We make and sell disposable laboratory plasticware, and our customers in cell biology ask for a small sterile culture dish with a lid.
It is filled by pipette, kept in an incubator, viewed on an inverted microscope and thrown away after one use.

1. It holds 2 to 3 ml of medium over at least 8 cm² of flat, clear floor, to which adherent cells must attach.
2. Carried at a tilt of 12 degrees, 3 ml must not reach the rim.
3. It fits stage holders and racks for 35 mm dishes: wall 35 to 38 mm outside, dish 10 to 12 mm high without its lid, nothing beyond 44 mm across. The holders are open below over the middle 30 mm. There, at most 1 mm of material may lie under the cells, and it must not get scratched on a bench or in a stack.
4. The lid keeps to the usual class: 1 to 3 mm wider inside than the dish's wall, at least 5 mm deep to the underside of its top, 6 to 10.5 mm high.
5. With the lid on, gas passes but falling dust has no straight way in. One hand lifts the lid with under 0.05 N, at any rotation.
6. Wet gloves pick up the closed dish, pinching with up to 5 N, without taking the lid alone.
7. Ten filled dishes stack without sliding off, within 125 mm, and come apart when wet.
8. Users can find the same place in the dish again after moving it.
9. It bears 37 °C in humid air, shipping from -20 to 60 °C, and an outside wipe with 70% ethanol. It is delivered sterile, to an assurance level of one in a million.
10. We need 5,000,000 a year. This is a cheap product and price wins the orders; dish and lid together weigh 4 g at most.
11. We have clean-room moulding, thermoforming, blow moulding, extrusion, welding, printing and packing. Toolmakers, surface treaters and irradiation plants work for us outside.

## Design

**What the dish has to bear**

The loads are tiny; optics, air and handling decide the shape.

- Weight: the dish weighs 0.019 N, the lid 0.015 N and 3 ml of medium 0.029 N, so one filled dish is 0.063 N.
- Stack: I load the lowest lid with ten filled dishes, 10 × 0.063 = 0.63 N.
- Hand: the pinch reaches 5 N, many times any weight here.

**How wide and how high**

The holder allows a wall of 35 to 38 mm. I take 36.6 mm at the rim. The bore narrows by 2 degrees a side to 34.6 mm at the floor and ends in a 0.4 mm round. That leaves a flat 33.8 mm across: π × 16.92² = 899 mm², or 9.0 cm². A 35 mm rim with the same wall would leave only about 8.2 cm².

| Dish height | Ten closed dishes | Result |
|---|---|---|
| 12 mm | 9 × 13.1 + 13.9 = 132 mm | over 125 mm |
| 11 mm | 9 × 12.1 + 12.9 = 122 mm | fits, but adds about 0.1 g, or half a tonne of plastic a year |
| 10.2 mm | 9 × 11.3 + 12.1 = 114 mm | chosen |
| 10 mm | 9 × 11.1 + 11.9 = 112 mm | fits, but a dish moulded slightly small would miss the holders' 10 mm |

So low a dish must still hold its liquid. Three millilitres stand 3.2 mm deep in a well of 8.4 mm. The surface has to rise 5.2 mm at a radius of 17.6 mm, which takes a tilt of about 16.5 degrees.

**A window that touches nothing**

A flat underside would rub on every bench and cling to the wet lid below. So the wall runs on under the floor as a foot, 1 mm high and 36.2 mm across. The floor is 0.8 mm thick. Taking floor and lid panel to 1 mm would add 0.4 g a pair, some two tonnes a year; at 1.2 mm the pair would pass 4 g.

Four notches, 5.5 mm wide at the bench, cut the foot to its full height and let air under the floor. One to four ticks, 0.1 mm high, stand beside them under the floor's edge, so a user can tell the quarters apart. They stay outside the middle 30 mm.

**A lid that closes but doesn't seal**

| Closure | Verdict |
|---|---|
| Snap or friction fit | holds well, but takes more than 0.05 N to open and blocks the gas |
| Loose lid, flat on the rim | lifts freely, but a film of condensate can seal the whole rim |
| Loose lid on small lugs | when dry, only its weight resists lifting, and it keeps a gap; chosen |

Six lugs hold the panel 0.3 mm above the rim. The opening is about (113 − 6) × 0.3 = 32 mm². Gas then goes down between skirt and wall, 0.6 mm a side, and out below the skirt. Dust would have to climb that path.

Three lugs would also carry the lid, but a press more than 9 mm off centre could tip it. Six move that line out to 15.5 mm. The rim's flat is 0.2 mm wide and a lug 0.84 mm at its tip, so if only three lugs touch, each sees 0.21 N / 0.18 mm² = 1.2 MPa. Polystyrene takes that easily.

The rim's outer edge has a 0.3 mm round and the lid's mouth a lead-in, so the lid finds its place when it is lowered about 1 mm off centre.

**Taking the dish and not its lid**

The lid's lip is 39.4 mm across and hangs 1.5 mm outside the lower wall. Fingers on a bare wall would meet the lid first. A flange at mid-height solves this: 40 mm across its 156 teeth, 39.6 mm at their roots. Its diameter exceeds the lip's, so closing fingers push an off-centre lid back and then meet the teeth.

The flange's top is 4.7 mm above the bench and the closed lid ends at 5.3 mm. The slit of 0.6 mm is twice the vent gap, so the seated lid stays clear of the flange. To take the lid alone, fingers 8 mm wide pinch the top of the skirt, 10.5 mm up, and stay 1.8 mm above the flange.

**Standing ten high**

A ring round the lid's top, 0.8 mm high, takes the next foot with up to 0.35 mm of play a side. Its sloped inner edge catches a foot set down up to 0.85 mm off centre. The foot stands nearly above the rim, so the weight goes down the wall and not through the middle of the panel. The notches are 0.2 mm taller than the ring, and air enters there.

**Two mouldings, gated clear of the light**

| Piece | Material | Process | What it asks of the shape |
|---|---|---|---|
| Dish | medical polystyrene, clear | injection moulding | parting at the flange's top face, draft of 1 to 2 degrees away from it |
| Lid | medical polystyrene, clear | injection moulding | parting at the mouth, draft inside and out |

Polystyrene is clear, cheap and light, and it stands irradiation and 60 °C. Polypropylene is hazy. Polycarbonate is clear and tougher, but dearer, and these loads don't need it. Thermoforming can't give the lid lugs and a bore shaped independently of its outside.

A gate in the centre gives the shortest flow, but its scar would sit in the light path of both pieces. A gate from the side would have to get past the flange to reach the dish's foot. I use a hot-runner pin gate at the edge: from below into a small boss under the dish's floor corner, and from above into the lid's stacking ring. Both lie in seats 0.3 mm deep, so the scars touch neither bench nor glove. The longest flow in the dish is about 35 + 8 = 43 mm, or 54 times the floor's thickness, which polystyrene fills.

Stripper rings push the pieces off at the dish's flange and rim and under the lid's lip, never on the window.

**From tool to bag**

There are no bought parts. Mould both pieces, remove static and inspect them. Send the open dishes out for plasma treatment of the floor, to a water contact angle of 18 to 38 degrees. Lower each lid from above, stack ten, bag them, and send the sealed bags for irradiation.

**Check against the brief**

| Need | Verdict |
|---|---|
| 8 cm² flat | area met, 9.0 cm²; flatness to be measured |
| Cells attach | to be tested after plasma treatment |
| 12 degrees with 3 ml | met at rest, about 16.5 degrees; sloshing when carried to be tested |
| Wall 35 to 38 mm, height 10 to 12 mm | wall met, 36.2 to 36.8 mm; height met, 10.2 mm, as at 10.0 mm a piece moulded slightly small would miss; to be measured on the first mouldings |
| 44 mm across | met, 40.3 mm with the lid fully to one side |
| 1 mm under the cells, kept off surfaces | met, 0.8 mm, held 1 mm up |
| Lid 1 to 3 mm wider inside | met, 1.2 mm on the diameter between rim and bore, and 37.8 − 0.1 − 36.6 = 1.1 mm at the gate pad, which is 0.1 mm thick; a bore of 37.6 mm would leave only 0.9 mm there. Still to be checked on moulded pairs; the wide bore leaves the skirt 0.5 mm thick at its thinnest, so its filling must be tested |
| Lid depth and height | height met, 6.8 mm; depth met, 5.2 mm to the panel (4.9 mm at the lugs), as at 5.0 mm a lid moulded slightly small would miss; to be measured too |
| Gas and dust | path met; whether condensate bridges the 0.3 mm gap is to be tested |
| Lid under 0.05 N | met dry, 0.015 N; wet to be tested |
| Pinch of 5 N in wet gloves | grip and strength to be tested |
| Ten within 125 mm | met, 114 mm |
| Stack holds, parts when wet | foot held on all sides; wet parting to be tested |
| Place found again | quarters are marked; return to an exact spot to be tested |
| Climate, ethanol wipe | suits polystyrene; to be tested |
| Sterility | to be validated at the irradiation plant |
| 4 g | met, 3.4 g |
| Cheap | two pieces, one material; not costed |
| 5,000,000 a year | not shown; cavities and cycle time to be worked out, and the cost with them |

Weak spots:

- A soft glove on the flange also touches the lid, because the two are close in diameter. This stays open until the pinch is tested; if the lid comes away alone, the flange must grow, within the 44 mm allowed.
- Loose fits add up. The tenth dish can stand 9 × (0.35 + 0.6) = 8.6 mm off the first. The nine upper dishes then centre about 5 mm off, well inside the lugs' tipping line at 15.5 mm.
- Filling from one edge may warp the floor, so its flatness needs measuring on the first mouldings. If it fails, the gate or the floor's thickness must change before release.
- Acetone and autoclaves ruin polystyrene, which a single-use dish can live with.

design.py (build123d, millimetres) builds the pieces and their assembly, and ends with product, the parts list, where each made piece names the folder of its shop programs. Its other words: bodies: what moves as one, the first standing still; joints: a tree, each at 0 in the pose drawn; after: joints that move first; loose: taken away before the rest moves; stops: copies that meet at the end of a range; order: each copy with the way it comes from, and how far; show: about six seconds of the product at work; carries: the load of its use; yearly: how many are made in a year; spec: the ratings, loads, sizes and flows of such a product; turn: leaves its place by turning.

FILE: design.py
"""35 mm cell culture dish with a toothed grip ring and a vented lid, in clear polystyrene."""
from math import cos, radians, sin, sqrt, tan

from build123d import *


EDGE_R = 0.2
DRAFT = 1
SLANT = 15  # flanks of lugs and ticks
SEAT_W, SEAT_DEPTH, SEAT_SLOPE = 2.4, 0.3, 45  # each gate lies in a sunk seat, which keeps its scar off gloves and bench

# Dish; mates as "dish 35": 35 to 38 outside the wall, 10 to 12 high
DISH_H = 10.2
RIM_D, RIM_WALL, RIM_R = 36.6, 0.7, 0.3  # the rim's round edge leads the lid on
WALL_DRAFT = 2  # bore, lower wall and foot
FLOOR_T, FLOOR_R = 0.8, 0.4
FOOT_D, FOOT_H, FOOT_WALL = 36.2, 1, 0.6
NOTCHES, NOTCH_W, NOTCH_SLANT = 4, 5.5, 18  # let air under the floor
TICK_D, TICK_L, TICK_W, TICK_H, TICK_PITCH = 34, 1.5, 0.3, 0.1, 0.7
GRIP_D, GRIP_TOP, GRIP_T = 40, 4.7, 0.7  # the closed lid ends two vent gaps above it
TEETH, TOOTH_R, TOOTH_DEPTH = 156, 0.45, 0.2
MARK_W, MARK_H, MARK_DEPTH = 1.2, 1.4, 0.1  # half-oval gate mark on the foot
BOSS_D = 1.2  # behind the mark; takes the gate from below instead of from the side
DISH_GATE = (0, -17.3, SEAT_DEPTH)

# Lid; mates as "dish 35 lid": 1 to 3 wider inside than the dish, 5 or more deep, 6 to 10.5 high
CEILING, PANEL_T = 5.2, 0.8
LID_TOP_D = 39
LIP_D, LIP_H = 39.4, 0.8  # inside the roots of the teeth, so that a pinch at the ring never takes the lid alone
LID_BORE, MOUTH_D = RIM_D + 1.2, RIM_D + 1.6  # leaves 1.1 on the diameter at the gate pad
STEP_Z, STEP = 2.5, 0.1  # the bore widens below this step
LEAD_W, LEAD_H = 0.2, 0.5  # lead-in at the mouth
LAND_R = MOUTH_D / 2 + LEAD_W  # inner edge of the lip's flat underside
STACK_BORE, STACK_H = FOOT_D + 0.7, 0.8  # stacking ring, for the foot of the next dish
STACK_FLANK, STACK_LEAD = 0.4, 0.5  # height of its upright flank
LID_H = CEILING + PANEL_T + STACK_H
LUGS, LUG_L, LUG_W = 6, 1.8, 1
VENT = 0.3  # height of the lugs, and so the gap over the rim
PAD_W, PAD_L, PAD_T = 2.4, 1.4, 0.1  # V-shaped gate pad inside the skirt
LID_GATE = (0, -19, LID_H - SEAT_DEPTH)  # over the pad; from above instead of from the side

LEAN = 17.8
DISH_TURN, LID_TURN = 19, 6
HOVER = DISH_H + 2  # height of the lid's mouth when it is held level over the dish
CLOSED, RAISED = DISH_H + VENT - CEILING - HOVER, 10  # from there down onto the lugs, and up
DISH_N, LID_N, FILL_N = 0.019, 0.015, 0.029  # weights; the fill is 3 ml


def run(height, angle):
    """How far a face at this angle to the axis moves out over this height."""
    return height * tan(radians(angle))


def corners(sketch, *points):
    return [sketch.vertices().sort_by_distance((*p, 0))[0] for p in points]


def make_dish():
    floor_top, grip_under = FOOT_H + FLOOR_T, GRIP_TOP - GRIP_T
    root_r, grip_draft = GRIP_D / 2 - TOOTH_DEPTH, run(GRIP_T, DRAFT)
    rim_out, rim_in = (RIM_D / 2, DISH_H), (RIM_D / 2 - RIM_WALL, DISH_H)
    floor_corner = (rim_in[0] - run(DISH_H - floor_top, WALL_DRAFT), floor_top)
    over_grip = (RIM_D / 2 + run(DISH_H - GRIP_TOP, DRAFT), GRIP_TOP)
    under_grip = (FOOT_D / 2 + run(grip_under, WALL_DRAFT), grip_under)
    foot_out, foot_in = (FOOT_D / 2, 0), (FOOT_D / 2 - FOOT_WALL, 0)
    foot_root = (foot_in[0] - run(FOOT_H, WALL_DRAFT), FOOT_H)
    notch_angles = [(k + 0.5) * 360 / NOTCHES for k in range(NOTCHES)]
    with BuildPart() as dish:
        # Floor, foot, wall and grip flange
        with BuildSketch(Plane.XZ) as section:
            Polygon((0, FOOT_H), foot_root, foot_in, foot_out, under_grip, (root_r - grip_draft, grip_under),
                    (root_r, GRIP_TOP), over_grip, rim_out, rim_in, floor_corner, (0, floor_top), align=None)
            fillet(corners(section, floor_corner), FLOOR_R)
            fillet(corners(section, rim_out), RIM_R)
            fillet(corners(section, rim_in, over_grip, under_grip, foot_root), EDGE_R)
        revolve(axis=Axis.Z)
        # Teeth of the grip ring
        with Locations((0, 0, GRIP_TOP - GRIP_T / 2)), PolarLocations(GRIP_D / 2 - TOOTH_R, TEETH):
            Cone(TOOTH_R - grip_draft, TOOTH_R, GRIP_T)
        # Notches in the foot
        with BuildSketch(*[Plane.XZ.rotated((0, 0, angle)) for angle in notch_angles]) as notch:
            Trapezoid(NOTCH_W, FOOT_H, 90 - NOTCH_SLANT, align=(Align.CENTER, Align.MIN))
            fillet(notch.vertices().group_by(Axis.Y)[-1], EDGE_R)
        extrude(amount=GRIP_D / 2, mode=Mode.SUBTRACT)
        # Clock ticks under the floor's edge, by which a place is found again
        with BuildSketch(Plane.XY.offset(FOOT_H)):
            for count, angle in enumerate(reversed(notch_angles), 1):
                with PolarLocations(TICK_D / 2, 1, angle), GridLocations(0, TICK_PITCH, 1, count):
                    Rectangle(TICK_L, TICK_W)
        extrude(amount=-TICK_H, taper=SLANT)
        # Gate, midway between two notches: its boss under the floor's corner, its seat and its mark
        with Locations(DISH_GATE):
            Cone(BOSS_D / 2, BOSS_D / 2 + run(FOOT_H, WALL_DRAFT), FOOT_H, align=(Align.CENTER, Align.CENTER, Align.MIN))
        with BuildSketch(Plane.XZ):
            Trapezoid(SEAT_W, SEAT_DEPTH, SEAT_SLOPE, align=(Align.CENTER, Align.MIN))
        extrude(amount=GRIP_D / 2, mode=Mode.SUBTRACT)
        with BuildSketch(Location((0, MARK_DEPTH - FOOT_D / 2, 0), (90 + WALL_DRAFT, 0, 0))):
            Ellipse(MARK_W / 2, MARK_H)
        extrude(amount=FOOT_WALL, mode=Mode.SUBTRACT)
    return dish.part


def make_lid():
    panel_top = CEILING + PANEL_T
    flank_top = (STACK_BORE / 2 + run(STACK_FLANK, WALL_DRAFT), panel_top + STACK_FLANK)
    top_out, top_in = (LID_TOP_D / 2, LID_H), (flank_top[0] + STACK_LEAD, LID_H)
    over_lip = (LID_TOP_D / 2 + run(LID_H - LIP_H - EDGE_R, DRAFT), LIP_H + EDGE_R)
    step_r = LID_BORE / 2 + run(CEILING - STEP_Z, DRAFT)
    ceiling_corner, ring_root = (LID_BORE / 2, CEILING), (STACK_BORE / 2, panel_top)
    with BuildPart() as lid:
        # Panel, skirt, lip and stacking ring
        with BuildSketch(Plane.XZ) as section:
            Polygon((0, CEILING), ceiling_corner, (step_r, STEP_Z), (step_r + STEP, STEP_Z - STEP), (MOUTH_D / 2, LEAD_H),
                    (LAND_R, 0), (LIP_D / 2, 0), (LIP_D / 2 - run(LIP_H, DRAFT), LIP_H), over_lip,
                    top_out, top_in, flank_top, ring_root, (0, panel_top), align=None)
            fillet(corners(section, ceiling_corner, top_out, top_in), EDGE_R)
            fillet(corners(section, ring_root), EDGE_R / 2)
        revolve(axis=Axis.Z)
        # Vent lugs, run into the skirt
        with BuildSketch(Plane.XY.offset(CEILING)), PolarLocations(LID_BORE / 2 - LUG_L, LUGS):
            Rectangle(LUG_L + EDGE_R, LUG_W, align=(Align.MIN, Align.CENTER))
        extrude(amount=-VENT, taper=SLANT)
        # Gate, midway between two lugs: its pad, drafted like the bore, and its seat in the stacking ring
        with BuildSketch(Location((0, PAD_T - LID_BORE / 2, CEILING), (90 - DRAFT, 0, 0))):
            Polygon((-PAD_W / 2, 0), (0, -PAD_L), (PAD_W / 2, 0), align=None)
        extrude(amount=2 * PAD_T)
        with BuildSketch(Plane.XZ), Locations((0, LID_H)):
            Trapezoid(SEAT_W, SEAT_DEPTH, SEAT_SLOPE, rotation=180, align=(Align.CENTER, Align.MIN))
        extrude(amount=LIP_D / 2, mode=Mode.SUBTRACT)
    return lid.part


CROSS_X = DISH_H / sin(radians(LEAN)) - LIP_D / 2
CROSS_Y = sqrt(LAND_R**2 - CROSS_X**2)
LID_X = sqrt((RIM_D / 2 - RIM_R / 2) ** 2 - CROSS_Y**2) + CROSS_X * cos(radians(LEAN))
LID_Z = LIP_D / 2 * sin(radians(LEAN))
LEANING = Location((LID_X, 0, LID_Z), (0, LEAN, 0))
# The lid is loose: the hand carries it from there to level over the dish, on an arc about this point
ARC = 1 / (2 * tan(radians(LEAN / 2)))
POLE = [LID_X / 2 - (HOVER - LID_Z) * ARC, 0, (HOVER + LID_Z) / 2 - LID_X * ARC]

# The lid is pinched at the top of its skirt, where fingers 8 wide stay above the grip ring, and the dish at that ring
BY_SKIRT = {"grip": "Lid-1", "at": list((LEANING * Pos(0, 0, CEILING)).position), "hold": "Dish-1", "by": [], "source": "worked"}
BY_RING = {"grip": "Dish-1", "at": [0, 0, GRIP_TOP - GRIP_T / 2], "by": [], "source": "worked"}
FULL_N = DISH_N + LID_N + FILL_N
STACK_N = 10 * FULL_N
WELL = DISH_H - FOOT_H - FLOOR_T

if __name__ == "__main__":
    assembly = Compound(children=[
        Rot(0, 0, DISH_TURN) * make_dish(),  # Dish-1
        LEANING * Rot(0, 0, LID_TURN) * make_lid(),  # Lid-1
    ])

product = {
    "name": "35 mm cell culture dish with lid",
    "yearly": 5000000,
    "pieces": {
        "Dish": {"folder": "dish", "material": "PS medical", "finish": "clear"},
        "Lid": {"folder": "lid", "material": "PS medical", "finish": "clear"},
    },
    "bodies": {"dish": ["Dish-1"], "lid": ["Lid-1"]},
    # The lid has no pivot or guide. It goes below slide 0 only when level over the dish, where it also spins freely
    # and has 0.6 of play a side; the joint is one path of the hand
    "joints": [{"name": "lid", "type": "turn-slide", "on": "dish", "moves": "lid", "at": POLE, "axis": [0, 0, 1], "about": [0, -1, 0],
                "range": {"slide": [CLOSED, RAISED], "turn": [0, LEAN]}, "after": {"lid.turn": LEAN}, "loose": True}],
    "stops": [{"joint": "lid.slide", "at": CLOSED, "between": ["Lid-1", "Dish-1"]}],  # the lugs on the rim
    "order": [{"put": ["Dish-1"]}, {"put": ["Lid-1"], "from": [0, 0, 1], "travel": 15}],
    # Ten filled dishes stand on the lid's panel, whose lugs pass their weight to the dish's rim
    "carries": [{"on": ["Lid-1"], "newtons": STACK_N}, {"on": ["Dish-1"], "newtons": STACK_N}],
    "show": [
        {"move": {"lid.turn": LEAN}, "seconds": 1.3},
        {"move": {"lid.slide": CLOSED}, "seconds": 1},
        {"move": {"lid.slide": CLOSED}, "seconds": 0.7},
        {"move": {"lid.slide": RAISED}, "seconds": 1.2},
        {"move": {"lid.turn": 0}, "seconds": 1},
        {"move": {"lid.slide": 0}, "seconds": 0.8},
    ],
    "spec": {
        "mates": [["Dish-1", "dish 35"], ["Lid-1", "dish 35 lid"]],
        # Ethanol is a wipe with 70%, not a soak
        "wetted": ["Dish-1", "Lid-1"], "meets": ["water", "ethanol"], "range_c": [-20, 60], "grams": 3.4,
        # The mouldings are sent out for these two treatments, which change no size and have no step in this shop
        "treated": "the floor, in vacuum plasma, to a water contact angle of 18 to 38 degrees",
        "sterile": "irradiated, closed and bagged, to a sterility assurance level of 1e-6",
        # One round of work, from the open dish to the open dish; nothing guides the lid, so the hand bears its whole weight
        "acts": [
            {"act": "pipette down to the floor", "mate": "tip 1000", "from": 0, "to": WELL, "hold": "Dish-1", "by": [],
             "curve": [[0, 0], [WELL - 0.1, 0], [WELL, 0.2]], "source": "estimated"},
            {"act": "carry lid over dish", "joint": "lid.turn", "from": 0, "to": LEAN, "curve": [[0, LID_N], [LEAN, LID_N]], **BY_SKIRT},
            {"act": "dish lid on", "joint": "lid.slide", "from": 0, "to": CLOSED, "curve": [[0, -LID_N], [CLOSED, -LID_N]], **BY_SKIRT},
            {"act": "lift", "mate": "bench", "from": 0, "to": 50, "curve": [[0, FULL_N], [50, FULL_N]], **BY_RING},
            {"act": "set filled dish on a stack", "mate": "stacking ring", "from": 5, "to": 0, "curve": [[5, -FULL_N], [0, -FULL_N]], **BY_RING},
            {"act": "take it off the stack", "mate": "stacking ring", "from": 0, "to": 5, "curve": [[0, FULL_N], [5, FULL_N]], **BY_RING},
            {"act": "set it down", "mate": "bench", "from": 50, "to": 0, "curve": [[50, -FULL_N], [0, -FULL_N]], **BY_RING},
            {"act": "dish lid off", "joint": "lid.slide", "from": CLOSED, "to": 0, "curve": [[CLOSED, LID_N], [0, LID_N]], **BY_SKIRT},
            {"act": "park lid on rim", "joint": "lid.turn", "from": LEAN, "to": 0, "curve": [[LEAN, -LID_N], [0, -LID_N]], **BY_SKIRT},
        ],
    },
}
